We need a keyboard shelf for 19-inch racks: one unit high, and it slides out when someone has to work at the rack. Our buyers fit out server rooms and wall cabinets, many of which have only front posts, so it has to hang from those alone. Plan on 20,000 a year. This sells on price, so keep it cheap.

The rack sets the interface: front panel 482.6 x 43.66 mm, M6 holes 465.1 mm apart across and 31.75 mm apart in height, 450 mm between the posts, 44.45 mm a unit. Stay within 400 mm of depth, with nothing in front of the panel when shut, because cabinet doors close there. A compact keyboard, up to 360 x 180 mm, must come out wholly clear of the posts. Its USB lead goes out at the back and needs somewhere to be tied. Let some cabinet air through. One person holds the shelf up while driving the screws, so no more than 3.5 kg.

People will park other things on it, so rate it for 15 kg, shut or out, and assume it gets yanked and slammed at 0.5 m/s with that on. Fully loaded it should run with under 15 N. The front edge mustn't dip more than 5 mm under 5 kg. It has to stay shut with a 1 kg keyboard when the rack is tipped 20 degrees on a trolley, and stay out while someone types, yet let go at 10 to 30 N either way. A damaged tray should come off from the front with ordinary tools. It's all dry indoor use. We're a sheet-metal factory with presses, brakes, lasers, welding, roll forming and paint, and we have the usual suppliers for plating, machining, castings, plastics, rubber and hardware.

## Design

**Hanging 15 kg from two ears**

With no rear posts, the shelf is a cantilever. I expect it to weigh a little over 3 kg. With 15 kg at mid-depth, 180 mm behind the posts, the moment is (147 + 31) N x 0.18 m = 32 N m, or 16 N m a side. Over the 31.75 mm between the screws, that pulls each lower screw with about 500 N. Fully out, the centre of the deck stands 82 mm in front of the posts, so the load's moment reverses but falls to 12 N m.

The weak place is the bend between ear and side. From the edge of a 12 mm washer to the middle of the bracket's web is 8.3 mm. If about 20 mm of the ear's height works, 1.5 mm sheet sees 500 x 8.3 / (20 x 1.5²/6) = 550 MPa and yields even in S355. At 2.5 mm it is 200 MPa. So the brackets are 2.5 mm S355. I can't make everything that thick: the tray alone would go from 1.4 to 2.9 kg and break the mass limit. Tray and rear wall are 1.2 mm DC01.

**Sharing out the width and height**

Each bracket's web has its outer face 219.5 mm from the centre. The slide's nuts add 4.5 mm, which makes 448 mm overall between posts 450 mm apart. Inside the webs I give each slide 13 mm, which leaves a tray 408 mm wide. In height, a 41 mm slide lies on a 2.5 mm ledge folded from the bracket: 43.5 of the 43.66 mm.

**Getting the keyboard out**

Plain plastic runners would be the cheapest. At a friction of 0.2 they need at least 0.2 x 164 N = 33 N under full load, against the 15 N allowed. So the tray runs on balls.

The real choice is between two and three members. A two-member slide that uses the whole 400 mm of depth, at 230 mm of travel, keeps balls over only about 86 mm. A press on the front edge then acts 311 mm from the middle of the row. With three members the worse stage has a 374 mm lever on 154 mm of balls, and its end balls carry about a third less. It also gives 260 mm of travel in a shelf 360 mm deep. I take three members and accept the extra strip.

The 260 mm splits into 120 mm for the outer stage and 140 mm for the inner. Fully out with 15 kg, the outer stage bears 74 N x 212 mm = 16 N m a side and the inner one 6 N m, so the outer stage gets the longer overlap. Each row has ten 4 mm balls in an acetal cage. The raceways are hollows with flanks at 35 degrees on both sides, so the same balls carry weight and hold the tray sideways.

The members are 1 mm S235 strip, roll formed, because each is one section all along and we need 40,000 of each a year. That asks for holes pierced clear of the bends. All are zinc plated, the outer one black. The webs of the outer and middle members are only 1.9 mm apart, so a screw head of 2.2 mm wouldn't pass. The slide is therefore held by clinch studs with flush heads.

**Stopping a yank and a slam**

The moving mass is about 16.7 kg. At 0.5 m/s that is 2.1 J, or 1.05 J a slide. Cages must not take this blow, so they keep 2 mm (outer) and 7 mm (inner) of room at full travel.

Going out, a bridge pressed from the middle member's web meets one on the outer member. In the inner stage, two lips on the middle member meet an acetal block, which squeezes a TPU buffer of about 80 N/mm. The buffer gives about 5 mm and the force reaches about 410 N. It lies between tray and frame whichever stage runs out last.

Going home, a hollow TPU bumper in each slide takes the inner member's end. Its back leans on a rear flange of the bracket, so the blow goes into 2.5 mm sheet and not into the small post that locates the bumper.

**Staying where it is put**

The bumper has a hollow nose that snaps into a keyhole in the inner member. I estimate about 20 N to free both noses. A 1 kg keyboard, the tray and the moving members weigh about 3 kg, which pulls with 10 N at 20 degrees. At full travel, acetal forks on the middle member close behind tabs. Each fork's arms are spread 0.8 mm at about 3.3 N an arm, so each stage's pair of forks, one on each slide, holds about 13 N before friction.

**Tray and wall**

The tray is pierced and blanked in one stroke, then folded with one inside radius of 1.2 mm. Its front edge becomes the handle: a lip to hook the fingers under, a face, a slope, and a band 11 mm above the deck for the wrists. The folds also stiffen the edge people lean on. The face stands 16 mm behind the panel's front. Fifteen slots let air through.

Four M4 screws under the deck hold the tray to the slides. The rear pair is at 230 mm, so with the tray out it stands 30 mm in front of the posts, where a 2.5 mm hex key reaches it.

A rear wall folded up from the tray would save a piece, but it would travel with the tray and leave the brackets joined only by the slides. I make it a fixed cross member, which keeps the brackets parallel. It has a 60 x 22 mm opening for the lead and four tie slots. Its screw holes have 0.5 mm of play all round for setting. An M4 clinch stud on its front, 95 mm from the middle, takes the cabinet's earth, since a chafed mains lead could make the frame live and the powder on the ears can part it from the rack. The stud is pressed in before coating, with its thread capped, and the earth lead goes on before the shelf is hung.

The brackets are one common blank, folded left or right. Brackets, wall and tray are powder coated. The plastic pieces are moulded. I buy the balls, M4 studs, clinch nuts, flange nuts and button screws.

**Building it**

Each slide is built from the inside out: blocks and buffer into the inner member, catches staked to the middle one, then the members laid in each other. The filled cages go in from the front, and only then are the raceway ends pressed flat to keep them. Other tabs are pressed once what must pass them is in. The bumper snaps on last. The slides are screwed to the tray, the brackets to the slides, and the rear wall closes the frame.

**Check against the brief**

- Rack interface: met. 482.6 x 43.66 mm, slots at 465.1 and 31.75 mm, 448 mm between the posts.
- Depth and door: met. 360 of 400 mm over the rear screw heads, and the tray stays behind the panel.
- Keyboard: met for one up to 12.7 mm thick, missed for a thicker one unless the space above is free. The deck is flat over 403 mm, and 223 mm of it comes out in front of the panel.
- Lead: met. A USB plug passes the opening with the tray out, and there are tie slots on both sides.
- Air: met, with about 38 cm² of slots.
- Mass: met at about 3.2 of 3.5 kg (tray 1.4, brackets 0.8, slides and hardware 0.8, wall 0.2). My own aim was 2.7 kg; the thick brackets are the main reason I miss it.
- 15 kg: not shown. The ledge's relief cuts away the lowest 7.5 mm of web just behind the ear's bend. If that leaves 12.5 of the 20 mm working, the 200 MPa above becomes 320, too near the 355 of S355 for an estimate. The stress there has to be worked out before release. Ears and extended slides are to be tested.
- Yank and slam at 0.5 m/s, running force, 5 mm of dip, and both holding forces with the 20 degree tilt: to be tested.
- Tray off from the front: met. All four screws stand in front of the posts when it is out.
- Dry indoor use: met. Sheet and strip are powder coated or zinc plated.
- Cost: not costed. Pieces and assembly have to be priced before release.

There are weak spots. The deck lies 12.7 mm below the panel's top, so a thicker keyboard needs the space above left free. Many compact ones are thicker, so I ask the buyer which thickness must fit; beyond 12.7 mm the deck has to drop between the slides, which means a new tray and handle. Fully out, the shelf is soft sideways: I estimate that 80 to 100 N across the handle starts to yield the outer member and the bracket behind the ear. This stays open: I ask the buyer what side push to expect, and if it is more, both pieces have to be stiffened. The shut detent holds a keyboard, but with 15 kg on board it lets go at about 7 degrees of tilt, and the tray can run into whoever moves the rack. At 20 degrees it pulls with 164 N x sin 20° = 56 N, and the detent has to let go by 30 N, so a warning has to be printed on the tray's face, over the powder, that all but the keyboard comes off before the rack is moved. It isn't in the model yet. The tray screws aren't captive. The tray isn't surely earthed: the serrated fasteners bite through the powder and join the frame to the rear wall's stud, but the tray's path runs through greased balls. A chafed mains lead could make it live, so it needs a lead from that stud. That lead must plug on to the tray, and be long enough to unplug once the tray is drawn off the slides. Where it plugs on has to be worked out, and where its slack lies with the tray shut, clear of the slides and of the unit below.

Open points, none of them settled in the model yet:

- Earth lead to the tray: missed, and no release without it.
- Deck height: release waits for the buyer's answer.
- Bracket behind the ear: its stress has to be worked out before release.
- Side push: the buyer has to say what to expect.
- Warning on the tray's face: has to be added.
- Tests and pricing: still to be done, as listed above.

design.py (build123d, millimetres) builds the pieces and their assembly, and ends with product, the parts list, where each made piece names the folder of its shop programs. Its other words: bodies: what moves as one, the first standing still; joins: how the copies of a body hold; joints: a tree, each at 0 in the pose drawn; stops: copies that meet at the end of a range; couples: gears, screws, belts and cables; order: each copy with the way it comes from, and how far; show: about six seconds of the product at work; stands: false if it is held, hung or bolted down; mounted: what a wall, door or bench holds; bends: pressed aside as the other moves; carries: the load of its use; yearly: how many are made in a year; spec: the ratings, loads, sizes and flows of such a product; tools: tool points with their payload.

FILE: design.py
"""1U keyboard shelf for a 19-inch rack: a folded tray on two three-member ball slides."""
from math import copysign, cos, degrees, radians, sin, tan

from build123d import *


# Rack 19 1U (EIA-310); the ears' front is at y = 0
PANEL_W, PANEL_H, RACK_X, RACK_Z = 482.6, 43.66, 465.1, 31.75
DEPTH = 360
SLOT = (12, 7)  # for M6 rack screws, and for cable ties
SHEET_T = 1.2  # tray and rear wall, 1.3 with the coat
SCREW_HOLE, STUD_HOLE, CLINCH_HOLE = 5, 4, 5.4  # M4: play to set the slides and the wall, and the seats of clinch studs and nuts
NUT_H, CLINCH_H, HEAD_H, SCREW_L = 4.5, 2, 2.2, 6

# Brackets
BRACKET_T, BRACKET_R = 2.5, 3.75  # thicker than the tray, so that the ears carry 15 kg on M6 washers of 12
WEB_OUT = 219.5
WEB_IN = WEB_OUT - BRACKET_T
LEDGE_W, LEDGE_REAR = 12, 346  # bottom flange, on which the slide lies
LEDGE_FRONT = 10  # its relief lies just behind the ear's bend
REAR_FLANGE_W, CORNER_R, LEDGE_RELIEF, LEDGE_RELIEF_H = 18, 3, 3, 7.5

# Rear wall
CABLE_OPENING, TIE_X = (60, 22), (39, 69)
EARTH_X = 95  # clinch stud for the cabinet's earth; it points to the front, within the depth
NOTCH_X, NOTCH_W, NOTCH_DEPTH = 197, 4, 3.5
WALL_Y = DEPTH - HEAD_H  # its back; the screw heads lie within the depth
WALL_SCREW_X, WALL_SCREW_PITCH = 207.5, 30
WALL_FOOT_W = 12  # stiffening fold

# Slides. Places in their section are (u, v): u from the bracket's web, v from the centre line.
SLIDE_H, SLIDE_W, STRIP_T = 41, 13, 1
SLIDE_Z = BRACKET_T + SLIDE_H / 2
OUTER_Y, MIDDLE_Y, INNER_Y = 46, 48, 35  # front ends
OUTER_END, SHUT_Y = 351, 337  # rear ends of the outer and of the two moving members
OUTER_STUD_Y = (214, 310)
TRAY_SCREW_Y = (70, 230)  # both stand in front of the rack when the tray is out
OUTER_STROKE, INNER_STROKE = 120, 140  # 260 in all; the outer stage bears the larger moment and keeps the longer overlap
BALL_D, BALL_PLAY, BALLS_A_ROW = 4, 0.03, 10  # the last rolls size the raceways to this play
RACE_R = BALL_D / 2 + BALL_PLAY
FLANK = 35  # slope of both sides of every raceway
BALL_U, OUTER_BALL_V, INNER_BALL_V = 7.8, SLIDE_H / 2 - STRIP_T - RACE_R, 11
LIP_REACH, MIDDLE_WEB_U, MIDDLE_LOOP_U = 2.4, 3.4, 12.1  # a raceway's free lip ends this far from the balls

# Cages: one moulded rod a row, with a spine along one side; the balls snap into cups from the other, and carry the cage
ROD_D, ROD_FLAT, SPINE, POCKET_D, POCKET_END = 3.2, 0.95, (3.4, 1.4), 4.1, 5
STAKE_L, STAKE_W, STAKE_V = 2.5, 5.8, 0.55  # a raceway's end is pressed flat, to this far from the balls' centres, and keeps the cage in
OUTER_SPARE, INNER_SPARE = 2, 7  # room left to a cage at full travel, so that it takes no part in the stop
OUTER_CAGE_L = SHUT_Y - OUTER_Y - OUTER_STROKE - 2 * STAKE_L - OUTER_SPARE
INNER_CAGE_L = SHUT_Y - MIDDLE_Y - INNER_STROKE - 2 * STAKE_L - INNER_SPARE
OUTER_CAGE_Y, INNER_CAGE_Y = OUTER_Y + STAKE_L + OUTER_STROKE / 2, MIDDLE_Y + STAKE_L + INNER_STROKE / 2  # front ends

# Out stops, pressed from the webs; their cut edges stand square to the travel.
# Outer stage: bridge on bridge. Inner stage: two lips, a block, the buffer, a block, two lips.
STOP_W, STOP_V = 14, 5.5  # across the roots, and the place of a lip or of the foot of a bridge's ramp
BRIDGE_Y, BRIDGE_L, BRIDGE_H = 195, 8, 1.45
LIPS_Y, LIPS_L, LIPS_H = 312, 12, 5.5

# Stop blocks and buffer, dovetailed in the inner member. The front block takes the middle member home; the striker slides and squeezes the buffer
BLOCK_L, BLOCK_W, BLOCK_U, BLOCK_WALL, BLOCK_PLAY = 15, 15.4, 5, 2.6, 0.1
BUFFER_L, BUFFER_W, BUFFER_WALL = 20, 10, 2  # TPU of 90 Shore A, about 80 N/mm
BEAD, BEAD_U = (18.2, 1.4), 11
BUFFER_Y = LIPS_Y - BLOCK_L - BUFFER_L
FRONT_BLOCK_Y, STRIKER_Y = INNER_Y + BLOCK_PLAY, BUFFER_Y - BLOCK_L
BLOCK_Y = (FRONT_BLOCK_Y, STRIKER_Y, BUFFER_Y + BUFFER_L)  # front faces

CATCH_T, CATCH_BASE, ARM_L, ARM_W, ARM_PLAY = 1.5, (7, 17), 16, 2.6, 0.3
HOOK, HOOK_L = 1.1, 5  # it holds at 45 degrees and leads in over the rest of its length
PEG_D, PEG_HOLE, PEG_HEAD, PEG_V = 2.5, 2.6, (4, 0.5), 6  # heat staked
OUTER_HOLD_Y = 46.5  # face of the outer tab; so far forward that its fork stays clear of the bridge while the bumper gives
INNER_HOLD_Y, HOLD_W, HOLD_L = 243, 6, 9  # face of the inner tab, the width of both, and the inner one's length
PEG_Y = ARM_L + CATCH_BASE[0] / 2
OUTER_CATCH_Y, INNER_CATCH_Y = OUTER_HOLD_Y + OUTER_STROKE, INNER_HOLD_Y - INNER_STROKE

# Tabs in the members' webs, pressed as the slide is put together
TAB_GAP, TAB_R, LANCE_L, LANCE_RISE, KEEPER_W = 1.2, 1.5, 4, 22, 10
END_TAB_L, END_TAB_W = 8, 15  # closes the inner member's front end
PUSH_TAB_L, PUSH_TAB_W = 4.5, 14  # at the middle member's front end
POST_Y, POST_W, BARB = 343.5, 8, 0.7  # barbed post for the bumper, behind the cushion's stroke

# Bumper: its back leans on the bracket's rear flange; its hollow nose snaps into a keyhole in the inner member and holds the tray shut
BUMPER_W, BUMPER_WALL, BUMPER_STEP_U, BUMPER_TOP_U, BUMPER_PLAY, DRAFT = 16, 3, 4.5, 14, 0.1, 0.5
NOSE_D, NOSE_BORE, NOSE_L, NECK_W = 6, 3, 5.5, 4.6
THROAT_W, MOUTH_W, MOUTH_L = 5.1, 6.6, 2

# Tray
TRAY_X = WEB_IN - SLIDE_W
DECK_Z, DECK_REAR = 31, 321
SIDE_Z, REAR_Z, RELIEF = 13, 21, 2  # lower edges of the side and rear folds, and the slits at their ends
FACE_Y, BAND_Y, BAND_Z, SLOPE, LIP_Z, LIP_W = 16, 37, 42, 5.5, 11, 9  # handle
VENT, VENT_ANGLE, VENT_PITCH, VENT_COUNT, VENT_Y = (52, 5), -45, (70, 73), (5, 3), 178
HOLE_D, HOLE_X, HOLE_Y = 12, 192.5, (54, 305)
SIDE_FRONT, SIDE_REAR = BAND_Y + SHEET_T + 2 * RELIEF, DECK_REAR - 2 * SHEET_T - RELIEF
TONGUE_Y, TONGUE_Z = 26, 27  # front and top of the tongue in which each side fold runs on, and closes the handle's end

RACK_SLOT_Z = [(PANEL_H + side * RACK_Z) / 2 for side in (-1, 1)]
WALL_SCREW_Z = [(PANEL_H + side * WALL_SCREW_PITCH) / 2 for side in (-1, 1)]
FLANGE_Y = WALL_Y - SHEET_T - BRACKET_T  # front face of the brackets' rear flanges
POST_TIP_U = STRIP_T / 2 + TAB_R + OUTER_END - POST_Y - TAB_R * radians(90)


def pockets(length):
    pitch = (length - 2 * POCKET_END) / (BALLS_A_ROW - 1)
    return [POCKET_END + i * pitch for i in range(BALLS_A_ROW)]


def lance(face, way, side, width):
    """A low tab whose tip, at y = face, points to the rear (way 1) or the front (-1) and rises toward +u (side 1) or -u (-1)."""
    rise = radians(LANCE_RISE)
    reach = (TAB_R + STRIP_T / 2) * sin(rise) + (LANCE_L - TAB_R * rise) * cos(rise)
    return face - way * reach, way * LANCE_L, side * LANCE_RISE, width


# Tabs: (y of the root, length or toward the front its negative, degrees toward +u, width)
OUTER_HOLD = lance(OUTER_HOLD_Y, -1, 1, HOLD_W)
POST = (POST_Y, OUTER_END - POST_Y, 90, POST_W + 2 * BARB)
PUSH_TAB = (MIDDLE_Y + PUSH_TAB_L, -PUSH_TAB_L, 90, PUSH_TAB_W)
END_TAB = (INNER_Y, -END_TAB_L, -90, END_TAB_W)
INNER_TABS = [lance(FRONT_BLOCK_Y + BLOCK_L, -1, -1, KEEPER_W), lance(STRIKER_Y, 1, -1, KEEPER_W),
              (INNER_HOLD_Y - TAB_R - STRIP_T / 2, HOLD_L, -90, HOLD_W)]

# Stops: (y of the front edge, length, height toward +u, middle line of one half as (share of the height, v))
BRIDGE, LIPS = [(1, 0), (1, STOP_V - BRIDGE_H), (0, STOP_V)], [(1, STOP_V), (0, STOP_V)]
OUTER_BRIDGE = (BRIDGE_Y, BRIDGE_L, BRIDGE_H, BRIDGE)
MIDDLE_BRIDGE = (BRIDGE_Y + BRIDGE_L + OUTER_STROKE, BRIDGE_L, -BRIDGE_H, BRIDGE)
MIDDLE_LIPS = (STRIKER_Y - INNER_STROKE - LIPS_L, LIPS_L, LIPS_H, LIPS)
INNER_LIPS = (LIPS_Y, LIPS_L, -LIPS_H, LIPS)

# Stakes: (y of the front edge, v of the balls, 1 if the raceway lies beyond them or -1)
OUTER_STAKES = [(OUTER_Y, OUTER_BALL_V, 1)]
MIDDLE_STAKES = [(MIDDLE_Y, INNER_BALL_V, 1), (SHUT_Y - STAKE_L, OUTER_BALL_V, -1)]
INNER_STAKES = [(SHUT_Y - STAKE_L, INNER_BALL_V, -1)]

# Holes in the webs: (y, v, diameter)
OUTER_HOLES = [(y, 0, STUD_HOLE) for y in OUTER_STUD_Y]
MIDDLE_HOLES = [(y, v, PEG_HOLE) for y in (INNER_CATCH_Y - PEG_Y, OUTER_CATCH_Y + PEG_Y) for v in (-PEG_V, PEG_V)]
INNER_HOLES = [(y, 0, CLINCH_HOLE) for y in TRAY_SCREW_Y] + [(SHUT_Y - NOSE_L, 0, NOSE_D)]


def raceway(v, side, *ends):
    """Middle line of two flanks that hold a ball from above (side 1) or below (-1), from one u to another."""
    apex = v + side * (RACE_R + STRIP_T / 2) / cos(radians(FLANK))
    return [(u, apex - side * abs(u - BALL_U) * tan(radians(FLANK))) for u in (ends[0], BALL_U, ends[1])]


def both_sides(half):
    return [(u, -v) for u, v in reversed(half)] + half


def channel(lip):
    """Section of a slide member, with the same lip above and below."""
    corners = both_sides(lip)
    return corners, [RACE_R if u == BALL_U else STRIP_T for u, _ in corners[1:-1]], STRIP_T


def fold(corners, t, r):
    """Section whose bends all have the same inside radius."""
    return corners, [r] * (len(corners) - 2), t


# Bent sections: (corners of the middle line, inside radii, thickness)
OUTER = channel(raceway(OUTER_BALL_V, 1, STRIP_T / 2, BALL_U + LIP_REACH))
MIDDLE = channel(raceway(OUTER_BALL_V, -1, MIDDLE_WEB_U, MIDDLE_LOOP_U) + raceway(INNER_BALL_V, 1, MIDDLE_LOOP_U, BALL_U - LIP_REACH))
INNER = channel(raceway(INNER_BALL_V, -1, SLIDE_W - STRIP_T / 2, BALL_U - LIP_REACH))
mid = SHEET_T / 2
TRAY_ALONG = fold([(FACE_Y + LIP_W, LIP_Z + mid), (FACE_Y + mid, LIP_Z + mid), (FACE_Y + mid, BAND_Z - mid - SLOPE),
                   (FACE_Y + mid + SLOPE, BAND_Z - mid), (BAND_Y - mid, BAND_Z - mid), (BAND_Y - mid, DECK_Z - mid),
                   (DECK_REAR - mid, DECK_Z - mid), (DECK_REAR - mid, REAR_Z)], SHEET_T, SHEET_T)
TRAY_ACROSS = fold([(mid - TRAY_X, SIDE_Z), (mid - TRAY_X, DECK_Z - mid), (TRAY_X - mid, DECK_Z - mid),
                    (TRAY_X - mid, SIDE_Z)], SHEET_T, SHEET_T)
WALL = fold([(WALL_Y - WALL_FOOT_W, mid), (WALL_Y - mid, mid), (WALL_Y - mid, PANEL_H)], SHEET_T, SHEET_T)
mid = BRACKET_T / 2
BRACKET = fold([(PANEL_W / 2, mid), (WEB_OUT - mid, mid), (WEB_OUT - mid, FLANGE_Y + mid), (WEB_OUT - REAR_FLANGE_W, FLANGE_Y + mid)],
               BRACKET_T, BRACKET_R)
LEDGE = fold([(WEB_OUT - LEDGE_W, mid), (WEB_OUT - mid, mid), (WEB_OUT - mid, PANEL_H)], BRACKET_T, BRACKET_R)
THROAT = both_sides([(SHUT_Y - NOSE_L, THROAT_W / 2), (SHUT_Y - MOUTH_L, THROAT_W / 2), (SHUT_Y, MOUTH_W / 2)])


def strip(section, plane, length):
    """A bent section, drawn out from its plane."""
    corners, radii, t = section
    with BuildPart() as bent:
        with BuildSketch(plane):
            with BuildLine():
                FilletPolyline(corners, radius=[r + t / 2 for r in radii])
            trace(line_width=t)
        extrude(amount=length, dir=plane.z_dir)
    return bent.part


def rail(section, front, rear):
    """A section in x and z that runs from y = front to y = rear."""
    return strip(section, Plane.XZ.offset(-rear), rear - front)


def web_u(section):
    corners = section[0]
    return corners[len(corners) // 2][0]


def make_tray():
    with BuildPart() as tray:
        add(strip(TRAY_ALONG, Plane.YZ.offset(-TRAY_X), 2 * TRAY_X))
        with BuildSketch(), Locations([(side * TRAY_X, SIDE_FRONT - RELIEF) for side in (-1, 1)]):  # side folds and their reliefs
            Rectangle(2 * (2 * SHEET_T + RELIEF), DEPTH, align=(Align.CENTER, Align.MIN))
        extrude(amount=PANEL_H, mode=Mode.SUBTRACT)
        add(rail(TRAY_ACROSS, SIDE_FRONT, SIDE_REAR))
        for plane in (Plane.YZ.offset(-TRAY_X), Plane.YZ.offset(TRAY_X - SHEET_T)):
            with BuildSketch(plane), Locations((TONGUE_Y, SIDE_Z)):
                Rectangle(SIDE_FRONT - TONGUE_Y, TONGUE_Z - SIDE_Z, align=Align.MIN)
            extrude(amount=SHEET_T)
        fillet(tray.edges().filter_by(Axis.Z).group_by(Axis.Z)[0], CORNER_R)  # the lip's corners, which fingers meet
        fillet(tray.edges().filter_by(Axis.X).filter_by_position(Axis.Z, SIDE_Z - 0.1, SIDE_Z + 0.1), CORNER_R)
        with BuildSketch():
            with Locations((0, VENT_Y)), GridLocations(*VENT_PITCH, *VENT_COUNT):
                SlotOverall(*VENT, rotation=VENT_ANGLE)
            with Locations([(side * HOLE_X, y) for side in (-1, 1) for y in HOLE_Y]):
                Circle(HOLE_D / 2)
        extrude(amount=PANEL_H, mode=Mode.SUBTRACT)
        with BuildSketch(Plane.YZ), Locations([(y, SLIDE_Z) for y in TRAY_SCREW_Y]):
            Circle(SCREW_HOLE / 2)
        extrude(amount=TRAY_X, both=True, mode=Mode.SUBTRACT)
    return tray.part


def make_right_bracket():
    with BuildPart() as bracket:
        add(strip(BRACKET, Plane.XY, PANEL_H))
        ends = bracket.edges().filter_by(Axis.Y).group_by(Axis.X)
        fillet(ends[0] + ends[-1], CORNER_R)
        with BuildSketch(Plane.YZ), Locations(((LEDGE_FRONT + LEDGE_REAR) / 2, 0)):  # the ledge's fold and its reliefs
            Rectangle(LEDGE_REAR - LEDGE_FRONT, 2 * LEDGE_RELIEF_H)
            with GridLocations(LEDGE_REAR - LEDGE_FRONT + LEDGE_RELIEF, 0, 2, 1):
                SlotOverall(2 * LEDGE_RELIEF_H, LEDGE_RELIEF, rotation=90)
        extrude(amount=WEB_OUT, mode=Mode.SUBTRACT)
        add(rail(LEDGE, LEDGE_FRONT, LEDGE_REAR))
        fillet(bracket.edges().filter_by(Axis.Z).filter_by_position(Axis.Z, 0, BRACKET_T / 2 + 0.1).group_by(Axis.X)[0], CORNER_R)
        with BuildSketch(Plane.XZ):
            with Locations([(RACK_X / 2, z) for z in RACK_SLOT_Z]):
                SlotOverall(*SLOT)
            with Locations([(WALL_SCREW_X, z) for z in WALL_SCREW_Z]):
                Circle(CLINCH_HOLE / 2)
        extrude(amount=-DEPTH, mode=Mode.SUBTRACT)
        with BuildSketch(Plane.YZ), Locations([(y, SLIDE_Z) for y in OUTER_STUD_Y]):
            Circle(SCREW_HOLE / 2)
        extrude(amount=WEB_OUT, mode=Mode.SUBTRACT)
    return bracket.part


def make_left_bracket():
    with BuildPart() as bracket:
        mirror(make_right_bracket(), about=Plane.YZ)
    return bracket.part


def make_rear_wall():
    back = Plane.XZ.offset(-WALL_Y)
    with BuildPart() as wall:
        with BuildSketch(back):
            Rectangle(2 * WEB_OUT, PANEL_H, align=(Align.CENTER, Align.MIN))
            Rectangle(2 * NOTCH_X - NOTCH_W, 2 * NOTCH_DEPTH, mode=Mode.SUBTRACT)
        extrude(amount=SHEET_T)
        add(strip(WALL, Plane.YZ.offset(NOTCH_W / 2 - NOTCH_X), 2 * NOTCH_X - NOTCH_W))
        with BuildSketch(back), Locations((0, PANEL_H / 2)):
            SlotOverall(*CABLE_OPENING)
            with Locations((EARTH_X, 0)):
                Circle(STUD_HOLE / 2)
            with Locations([(side * x, 0) for x in TIE_X for side in (-1, 1)]):
                SlotOverall(*SLOT)
            with GridLocations(2 * NOTCH_X, PANEL_H, 2, 2):
                SlotOverall(2 * NOTCH_DEPTH, NOTCH_W, rotation=90)
            with GridLocations(2 * WALL_SCREW_X, WALL_SCREW_PITCH, 2, 2):
                Circle(SCREW_HOLE / 2)
        extrude(amount=SHEET_T, mode=Mode.SUBTRACT)
    return wall.part


def bent_tab(u, root, length, rise, width):
    way = copysign(1, length)
    with BuildPart() as tab:
        with BuildSketch():
            with BuildLine():
                bend = JernArc((u, root), (0, way), TAB_R, -way * rise)
                PolarLine(bend @ 1, abs(length) - bend.length, direction=bend % 1)
            trace(line_width=STRIP_T)
        extrude(amount=width / 2, both=True)
    return tab.part


def member(section, front, rear, tabs, stops, stakes, holes):
    """A rolled slide member, with its tabs and stops in their windows, its staked raceways and its holes."""
    u = web_u(section)
    with BuildPart() as part:
        add(rail(section, front, rear))
        with BuildSketch(Plane.YZ.offset(u)):
            for root, length, _, width in tabs:
                reach = length + copysign(TAB_GAP, length)
                with Locations((root + reach / 2, 0)):
                    Rectangle(abs(reach), width + 2 * TAB_GAP)
            for y, length, *_ in stops:
                with Locations((y + length / 2, 0)):
                    Rectangle(length + 2 * TAB_GAP, STOP_W)
            for y, v, size in holes:
                with Locations((y, v)):
                    Circle(size / 2)
        extrude(amount=STRIP_T / 2, both=True, mode=Mode.SUBTRACT)
        add([bent_tab(u, *tab) for tab in tabs])
        for y, length, height, line in stops:
            half = rail(fold([(u + share * height, v) for share, v in [*line, (0, STOP_W / 2 + TAB_GAP / 2)]], STRIP_T, STRIP_T), y, y + length)
            add([half, half.mirror(Plane.XY)])
        for y, v, side in stakes:
            for way in (-1, 1):
                with BuildSketch(Plane.XY.offset(way * (v + side * STAKE_V))) as flat, Locations((BALL_U, y + STAKE_L / 2)):
                    Rectangle(STAKE_W, STAKE_L)
                extrude(flat.sketch, amount=way * side * (RACE_R + STRIP_T - STAKE_V + BLOCK_PLAY), mode=Mode.SUBTRACT)
                extrude(flat.sketch, amount=way * side * STRIP_T)
    return part.part


def make_outer_member():
    neck, head, barb_u = POST_W / 2, POST_W / 2 + BARB, BUMPER_STEP_U + BUMPER_PLAY
    with BuildPart() as outer:
        add(member(OUTER, OUTER_Y, OUTER_END, [OUTER_HOLD, POST], [OUTER_BRIDGE], OUTER_STAKES, OUTER_HOLES))
        with BuildSketch(Plane.XZ.offset(-POST_Y)):  # the post's neck, barbs and lead-in
            Polygon((0, neck), (barb_u, neck), (barb_u, head), (POST_TIP_U, neck), (POST_TIP_U, head + BARB), (0, head + BARB), align=None)
            mirror(about=Plane.XZ)
        extrude(amount=POST_Y - OUTER_END, mode=Mode.SUBTRACT)
    return outer.part


def make_middle_member():
    return member(MIDDLE, MIDDLE_Y, SHUT_Y, [PUSH_TAB], [MIDDLE_LIPS, MIDDLE_BRIDGE], MIDDLE_STAKES, MIDDLE_HOLES)


def make_inner_member():
    with BuildPart() as inner:
        add(member(INNER, INNER_Y, SHUT_Y, [END_TAB, *INNER_TABS], [INNER_LIPS], INNER_STAKES, INNER_HOLES))
        with BuildSketch(Plane.YZ):  # the keyhole's throat and lead-in
            Polygon(THROAT[::-1], align=None)
        extrude(amount=SLIDE_W, mode=Mode.SUBTRACT)
    return inner.part


def cage(length):
    with BuildPart() as part:
        with BuildSketch(Plane.XZ):
            Circle(ROD_D / 2)
            Rectangle(*SPINE, align=(Align.MIN, Align.CENTER))
            split(bisect_by=Plane.YZ.offset(-ROD_FLAT))
        extrude(amount=-length)
        with Locations([(0, y, 0) for y in pockets(length)]):
            Sphere(POCKET_D / 2, rotation=(0, 0, 180), mode=Mode.SUBTRACT)
    return part.part


def make_outer_cage():
    return cage(OUTER_CAGE_L)


def make_inner_cage():
    return cage(INNER_CAGE_L)

def dovetailed(length, width, wall):
    """A hollow block whose beads run in the corners of the inner member."""
    depth = SLIDE_W - STRIP_T - BLOCK_PLAY - BLOCK_U
    with BuildPart() as block:
        with BuildSketch(Plane.XZ):
            with Locations((BLOCK_U + depth / 2, 0)):
                Rectangle(depth, width)
            with Locations((BEAD_U, 0)):
                SlotOverall(*BEAD, rotation=90)
        extrude(amount=length / 2, taper=DRAFT)
        with BuildSketch(Plane.XZ), Locations((BLOCK_U + depth / 2, 0)):
            SlotOverall(width - 2 * wall, depth - 2 * wall, rotation=90)
        extrude(amount=length / 2, taper=-DRAFT, mode=Mode.SUBTRACT)
        mirror(about=Plane.XZ)
    return block.part


def make_stop_block():
    return dovetailed(BLOCK_L, BLOCK_W, BLOCK_WALL)


def make_buffer():
    return dovetailed(BUFFER_L, BUFFER_W, BUFFER_WALL)

def make_catch(staked=True):
    """It lies on a web at x = 0, and its hooks begin at y = 0. As moulded, the plastic of the heads is in longer pegs."""
    inside, (head_d, head_h) = HOLD_W / 2 + ARM_PLAY, PEG_HEAD
    with BuildPart() as catch:
        with BuildSketch(Plane.YZ) as fork:
            Polygon((-ARM_L, inside), (0, inside), (HOOK, inside - HOOK), (HOOK_L, inside + ARM_PLAY), (HOOK_L, inside + ARM_W),
                    (-ARM_L, inside + ARM_W), align=None)
            mirror(about=Plane.XZ)
            with Locations((-PEG_Y, 0)):
                Rectangle(*CATCH_BASE)
            fillet(fork.vertices().filter_by_position(Axis.X, -2 * ARM_L, -ARM_L), 1)
        extrude(amount=CATCH_T)
        with Locations([Plane.YZ * Pos(-PEG_Y, v) for v in (-PEG_V, PEG_V)]):
            Cylinder(PEG_D / 2, STRIP_T, align=(Align.CENTER, Align.CENTER, Align.MAX))
            with Locations((0, 0, -STRIP_T)):
                end_d = head_d if staked else PEG_D
                Cylinder(end_d / 2, head_h * (head_d / end_d) ** 2, align=(Align.CENTER, Align.CENTER, Align.MAX))
    return catch.part


def make_bumper():
    parting = Plane.YZ.offset(BUMPER_STEP_U)
    foot_l, length = POST_Y + TAB_R + STRIP_T / 2 + BUMPER_PLAY + BUMPER_WALL - SHUT_Y, FLANGE_Y - SHUT_Y
    with BuildPart() as bumper:
        with BuildSketch(parting), Locations((SHUT_Y + foot_l / 2, 0)):  # foot; it gives rearward without loading the post
            RectangleRounded(foot_l, BUMPER_W, 1)
            Rectangle(foot_l - 2 * BUMPER_WALL, POST_W + 2 * BUMPER_PLAY, mode=Mode.SUBTRACT)
        extrude(amount=STRIP_T - BUMPER_STEP_U, taper=DRAFT)
        with BuildSketch(parting):  # cushion and nose
            with Locations((SHUT_Y + length / 2, 0)):
                RectangleRounded(length, BUMPER_W, 1)
                RectangleRounded(length - 2 * BUMPER_WALL, BUMPER_W - 2 * BUMPER_WALL, 0.3, mode=Mode.SUBTRACT)
            with Locations((SHUT_Y - NOSE_L, 0)):
                Circle(NOSE_D / 2)
                Rectangle(NOSE_L, NECK_W, align=(Align.MIN, Align.CENTER))
                Circle(NOSE_BORE / 2, mode=Mode.SUBTRACT)
        extrude(amount=BUMPER_TOP_U - BUMPER_STEP_U, taper=DRAFT)
    return bumper.part


def make_ball():
    with BuildPart() as ball:
        Sphere(BALL_D / 2)
    return ball.part


def make_stud():
    with BuildPart() as stud:  # self-clinching M4 x 8; its ribbed head, sunk flush in the sheet at z = 0, is left off
        Cylinder(2, 8, align=(Align.CENTER, Align.CENTER, Align.MIN))
        chamfer(stud.edges().sort_by(Axis.Z)[-1], 0.45)
    return stud.part


def make_clinch_nut():
    with BuildPart() as nut:  # self-clinching M4
        Cylinder(3.95, CLINCH_H, align=(Align.CENTER, Align.CENTER, Align.MIN))
        Cylinder(CLINCH_HOLE / 2, 0.9, align=(Align.CENTER, Align.CENTER, Align.MAX))
        Hole(2)
    return nut.part


def make_screw():
    with BuildPart() as screw:  # ISO 7380-2 M4; the serrations under its flange, which lock it and bite through the coat, are left off
        with BuildSketch(Plane.XZ):
            with BuildLine():
                Polyline((1.6, HEAD_H), (0, HEAD_H), (0, -SCREW_L), (2, -SCREW_L), (2, 0), (4.7, 0), (4.7, 0.8), (3.6, 0.8))
                RadiusArc((3.6, 0.8), (1.6, HEAD_H), -4)
            make_face()
        revolve(axis=Axis.Z)
        with BuildSketch(Plane.XY.offset(HEAD_H)):
            RegularPolygon(1.25, 6, major_radius=False)
        extrude(amount=-1.4, mode=Mode.SUBTRACT)
    return screw.part


def make_nut():
    with BuildPart() as nut:  # M4 flange nut; the serrations, which lock it and bite through the coat, are left off
        Cylinder(5, 0.8, align=(Align.CENTER, Align.CENTER, Align.MIN))
        with Locations((0, 0, 0.8)):
            Cone(5, 3.5, 0.6, align=(Align.CENTER, Align.CENTER, Align.MIN))
        with BuildSketch():
            RegularPolygon(3.5, 6, major_radius=False)
        extrude(amount=NUT_H)
        Hole(2)
    return nut.part


if __name__ == "__main__":
    slides = [Location((-WEB_IN, 0, SLIDE_Z)), Location((WEB_IN, 0, SLIDE_Z), (0, 180, 0))]
    outer_cages = [slide * Pos(BALL_U, OUTER_CAGE_Y, v) for slide in slides for v in (-OUTER_BALL_V, OUTER_BALL_V)]
    inner_cages = [slide * Location((BALL_U, INNER_CAGE_Y, v), (0, 180, 0)) for slide in slides for v in (-INNER_BALL_V, INNER_BALL_V)]
    balls = [place * Pos(0, y, 0) for cages, length in ((outer_cages, OUTER_CAGE_L), (inner_cages, INNER_CAGE_L))
             for place in cages for y in pockets(length)]
    blocks = [slide * Pos(0, y + BLOCK_L / 2, 0) for slide in slides for y in BLOCK_Y]
    catches = [slide * place for slide in slides for place in (Location((MIDDLE_WEB_U - STRIP_T / 2, OUTER_CATCH_Y, 0), (0, 0, 180)),
                                                               Pos(MIDDLE_WEB_U + STRIP_T / 2, INNER_CATCH_Y, 0))]
    studs = [slide * Location((STRIP_T, y, 0), (0, -90, 0)) for slide in slides for y in OUTER_STUD_Y]
    earth_stud = Location((EARTH_X, WALL_Y, PANEL_H / 2), (90, 0, 0))
    flange_nuts = [place * Pos(0, 0, STRIP_T + BRACKET_T) for place in studs] + [earth_stud * Pos(0, 0, SHEET_T)]
    tray_nuts = [slide * Location((SLIDE_W - STRIP_T, y, 0), (0, -90, 0)) for slide in slides for y in TRAY_SCREW_Y]
    wall_nuts = [Location((side * WALL_SCREW_X, FLANGE_Y, z), (90, 0, 0)) for side in (-1, 1) for z in WALL_SCREW_Z]
    screws = [place * Location((0, 0, -t - SHEET_T), (180, 0, 0)) for nuts, t in ((tray_nuts, STRIP_T), (wall_nuts, BRACKET_T)) for place in nuts]
    outer, middle, inner = make_outer_member(), make_middle_member(), make_inner_member()
    outer_cage, inner_cage, bumper = make_outer_cage(), make_inner_cage(), make_bumper()
    block, buffer, catch = make_stop_block(), make_buffer(), make_catch()
    ball, stud, screw, nut, clinch_nut = make_ball(), make_stud(), make_screw(), make_nut(), make_clinch_nut()
    assembly = Compound(children=[
        Location() * make_left_bracket(),  # Left bracket-1
        Location() * make_right_bracket(),  # Right bracket-1
        Location() * make_rear_wall(),  # Rear wall-1
        Location() * make_tray(),  # Tray-1
        *[place * outer for place in slides],  # Outer member
        *[place * middle for place in slides],  # Middle member
        *[place * inner for place in slides],  # Inner member
        *[place * bumper for place in slides],  # Bumper
        *[place * block for place in blocks],  # Stop block
        *[place * Pos(0, BUFFER_Y + BUFFER_L / 2, 0) * buffer for place in slides],  # Buffer
        *[place * catch for place in catches],  # Catch
        *[place * outer_cage for place in outer_cages],  # Outer cage
        *[place * inner_cage for place in inner_cages],  # Inner cage
        *[place * ball for place in balls],  # Ball
        *[place * stud for place in [*studs, earth_stud]],  # Stud
        *[place * nut for place in flange_nuts],  # Nut
        *[place * clinch_nut for place in tray_nuts + wall_nuts],  # Clinch nut
        *[place * screw for place in screws],  # Screw
    ])


def copies(name, first, count):
    return [f"{name}-{n}" for n in range(first, first + count)]


def made(name, material, finish, **more):
    return {name: {"folder": name.lower().replace(" ", "_"), "material": material, "finish": finish, **more}}


def put(names, way, travel):
    return {"put": names, "from": way, "travel": travel}


def cage_steps(cages, way):
    """The balls are snapped into the cages, which are greased and pushed between the raceways from the front."""
    return [step for name in cages for step in (
        {"group": f"filled {name}", "steps": [{"put": [name]}, put(CAGES[name], way, 5)]}, put([f"@filled {name}"], [0, -1, 0], RUN_IN))]


def slide_steps(n, inward):
    """The members of slide n are laid in each other, in a fixture that keeps them in line until the balls are in."""
    inside, outside = [inward, 0, 0], [-inward, 0, 0]
    front_block, striker, rear_block = copies("Stop block", 3 * n - 2, 3)
    return [{"group": f"inner {n}", "steps": [
                {"put": [f"Inner member-{n}"]}, put(copies("Clinch nut", 2 * n - 1, 2), outside, 10), put([front_block], [0, -1, 0], 25),
                *[put([name], [0, 1, 0], 80) for name in (striker, f"Buffer-{n}", rear_block)]]},
            {"group": f"middle {n}", "steps": [
                {"put": [f"Middle member-{n}"]}, put([f"Catch-{2 * n - 1}"], outside, 5), put([f"Catch-{2 * n}"], inside, 15),
                put([f"@inner {n}"], inside, 15), *cage_steps(copies("Inner cage", 2 * n - 1, 2), inside)]},
            {"group": f"slide {n}", "steps": [
                {"put": [f"Outer member-{n}"]}, put(copies("Stud", 2 * n - 1, 2), inside, 20),
                put([f"@middle {n}"], inside, 15), *cage_steps(copies("Outer cage", 2 * n - 1, 2), outside), put([f"Bumper-{n}"], inside, 15)]}]


def runs(name, on, moves, stroke, stops=(), **more):
    """Adds a slide joint, and the two copies that meet at each of its ends."""
    JOINTS.append({"name": name, "type": "slide", "on": on, "moves": moves, "at": [0, DEPTH / 2, SLIDE_Z], "axis": [0, -1, 0], "range": [0, stroke], **more})
    STOPS.extend({"joint": name, "at": at, "between": pair} for at, pair in zip((0, stroke), stops))


def rolls(cage_copy, on, drive, at, raceways):
    """Adds a cage, which its balls take along at half speed as they roll between two raceways. The first of them is at this place."""
    name, (ball, *others) = cage_copy.lower(), CAGES[cage_copy]
    wheel = ball.lower()
    BODIES.update({name: [cage_copy, *others], wheel: [ball]})
    runs(name, on, name, OUT[drive] / 2)
    JOINTS.append({"name": wheel, "type": "hinge", "on": name, "moves": wheel, "at": at, "axis": [copysign(1, SLIDE_Z - at[2]), 0, 0]})
    for follows, ratio, raceway in zip((name, wheel), (0.5, degrees(1 / BALL_D)), raceways):
        COUPLES.append({"follows": follows, "drive": drive, "ratio": ratio, "between": [ball, raceway], "friction": True, "planet": True})


SIDES = (1, 2)  # left, right
BLACK = "#2e2e2e paint"
RUN_IN = OUTER_CAGE_Y + OUTER_CAGE_L - INNER_Y
CAGES = {name: copies("Ball", i * BALLS_A_ROW + 1, BALLS_A_ROW) for i, name in enumerate(copies("Outer cage", 1, 4) + copies("Inner cage", 1, 4))}
OUT = {"pull": INNER_STROKE, "right middle": OUTER_STROKE, "left middle": OUTER_STROKE}
BODIES, JOINTS, STOPS, COUPLES = {}, [], [], []
runs("pull", "left middle", "tray", INNER_STROKE, [["Inner member-1", "Bumper-1"], ["Stop block-2", "Middle member-1"]],
     holds_by=["Catch-2", "Inner member-1"])  # the right slide has the same stops and catch
for n, side, body, before in ((1, -1, "left middle", ["pull", "right middle"]), (2, 1, "right middle", ["pull"])):
    outer_copy, middle_copy, inner_copy = (f"{name} member-{n}" for name in ("Outer", "Middle", "Inner"))
    BODIES[body] = [middle_copy, *copies("Catch", 2 * n - 1, 2)]
    runs(body, "frame", body, OUTER_STROKE, [[middle_copy, f"Bumper-{n}"], [middle_copy, outer_copy]],
         after={name: OUT[name] for name in before}, holds_by=[f"Catch-{2 * n - 1}", outer_copy])
    for row, up in ((2 * n - 1, side), (2 * n, -side)):
        x = side * (WEB_IN - BALL_U)
        rolls(f"Outer cage-{row}", "frame", body, [x, OUTER_CAGE_Y + POCKET_END, SLIDE_Z + up * OUTER_BALL_V], (outer_copy, middle_copy))
        rolls(f"Inner cage-{row}", body, "pull", [x, INNER_CAGE_Y + POCKET_END, SLIDE_Z + up * INNER_BALL_V], (middle_copy, inner_copy))
product = {
    "name": "1U sliding keyboard rack shelf",
    "yearly": 20000,
    "pieces": {
        **made("Left bracket", "structural steel S355", BLACK),
        **made("Right bracket", "structural steel S355", BLACK),
        **made("Rear wall", "steel DC01", BLACK),
        **made("Tray", "steel DC01", BLACK),
        **made("Outer member", "mild steel S235", "black zinc", set=True),
        **made("Middle member", "mild steel S235", "zinc steel", set=True),
        **made("Inner member", "mild steel S235", "zinc steel", set=True),
        **made("Outer cage", "acetal (POM)", "white plastic"),
        **made("Inner cage", "acetal (POM)", "white plastic"),
        **made("Bumper", "TPU", "black plastic"),
        **made("Buffer", "TPU", "black plastic"),
        **made("Stop block", "acetal (POM)", "black plastic"),
        **made("Catch", "acetal (POM)", "black plastic", set=True, flexible=True),
        "Ball": {"bought": f"BALL {BALL_D}"},
        "Stud": {"bought": "STUD M4x8"},
        "Clinch nut": {"bought": "CLINCH M4"},
        "Screw": {"bought": f"serrated flange button head screw M4x{SCREW_L}, hex socket 2.5", "material": "steel", "finish": "zinc steel", "grams": 1.2,
                  "threads": [{"male": True, "d": 4, "pitch": 0.7, "from": [0, 0, 0], "to": [0, 0, -SCREW_L]}]},
        "Nut": {"bought": "serrated flange nut M4, 7 across flats", "material": "steel", "finish": "zinc steel", "grams": 1.3,
                "threads": [{"male": False, "d": 4, "pitch": 0.7, "from": [0, 0, 0], "to": [0, 0, NUT_H]}]},
    },
    "bodies": {
        "frame": ["Left bracket-1", "Right bracket-1", "Rear wall-1"],
        **BODIES,
        "tray": ["Tray-1", *copies("Inner member", 1, 2), *copies("Stop block", 1, 6), *copies("Buffer", 1, 2),
                 *copies("Clinch nut", 1, 4), *copies("Screw", 1, 4)],
    },
    "joins": [[stud, f"Outer member-{n}", "press"] for n in SIDES for stud in copies("Stud", 2 * n - 1, 2)]
             + [[nut, sheet, "press"] for i, sheet in enumerate([*copies("Inner member", 1, 2), "Left bracket-1", "Right bracket-1"])
                for nut in copies("Clinch nut", 2 * i + 1, 2)]  # studs and nuts are clinched: the sheet flows into a groove
             + [["Stud-5", "Rear wall-1", "press"]]
             + [[catch, f"Middle member-{n}", "stake"] for n in SIDES for catch in copies("Catch", 2 * n - 1, 2)]
             + [[f"Bumper-{n}", f"Outer member-{n}", "snap"] for n in SIDES]
             + [[ball, name, "snap"] for name, row in CAGES.items() for ball in row],
    "joints": JOINTS,
    "stops": STOPS,
    "couples": COUPLES,
    "bends": [pair for n in SIDES for pair in ([f"Bumper-{n}", f"Inner member-{n}"], [f"Catch-{2 * n - 1}", f"Outer member-{n}"],
                                               [f"Catch-{2 * n}", f"Inner member-{n}"])],
    "order": [
        *slide_steps(1, 1), *slide_steps(2, -1),  # each tab and stake is pressed between these steps, once what must pass it is in
        *[{"group": name, "steps": [{"put": [f"{name} bracket-1"]}, put(copies("Clinch nut", first, 2), [0, -1, 0], 10)]}
          for name, first in (("Left", 5), ("Right", 7))],
        {"group": "Wall", "steps": [{"put": ["Rear wall-1"]}, put(["Stud-5"], [0, 1, 0], 15), put(["Nut-5"], [0, -1, 0], 15)]},
        {"put": ["Tray-1"]},
        put(["@slide 1"], [-1, 0, 0], 20), put(copies("Screw", 1, 2), [1, 0, 0], 15),
        put(["@slide 2"], [1, 0, 0], 20), put(copies("Screw", 3, 2), [-1, 0, 0], 15),
        put(["@Left"], [-1, 0, 0], 30), put(copies("Nut", 1, 2), [-1, 0, 0], 25),
        put(["@Right"], [1, 0, 0], 30), put(copies("Nut", 3, 2), [1, 0, 0], 25),
        put(["@Wall"], [0, 1, 0], 30), put(copies("Screw", 5, 4), [0, 1, 0], 15),
    ],
    "show": [{"move": OUT, "seconds": 2.5}, {"move": dict.fromkeys(OUT, 0), "seconds": 2.5}],
    "carries": [{"on": ["Tray-1"], "newtons": 150}],
    "spec": {"size": [PANEL_W, DEPTH, PANEL_H], "grams": 2700, "rated_kg": 15,
             "mates": [["Left bracket-1", "rack 19 1U"], ["Right bracket-1", "rack 19 1U"]],
             "swap": {"pull": [0, -1, 0], "grip": "Tray-1", "tools": True, "undo": copies("Screw", 1, 4)}},
    "stands": False,
    "mounted": ["Left bracket-1", "Right bracket-1"],
}
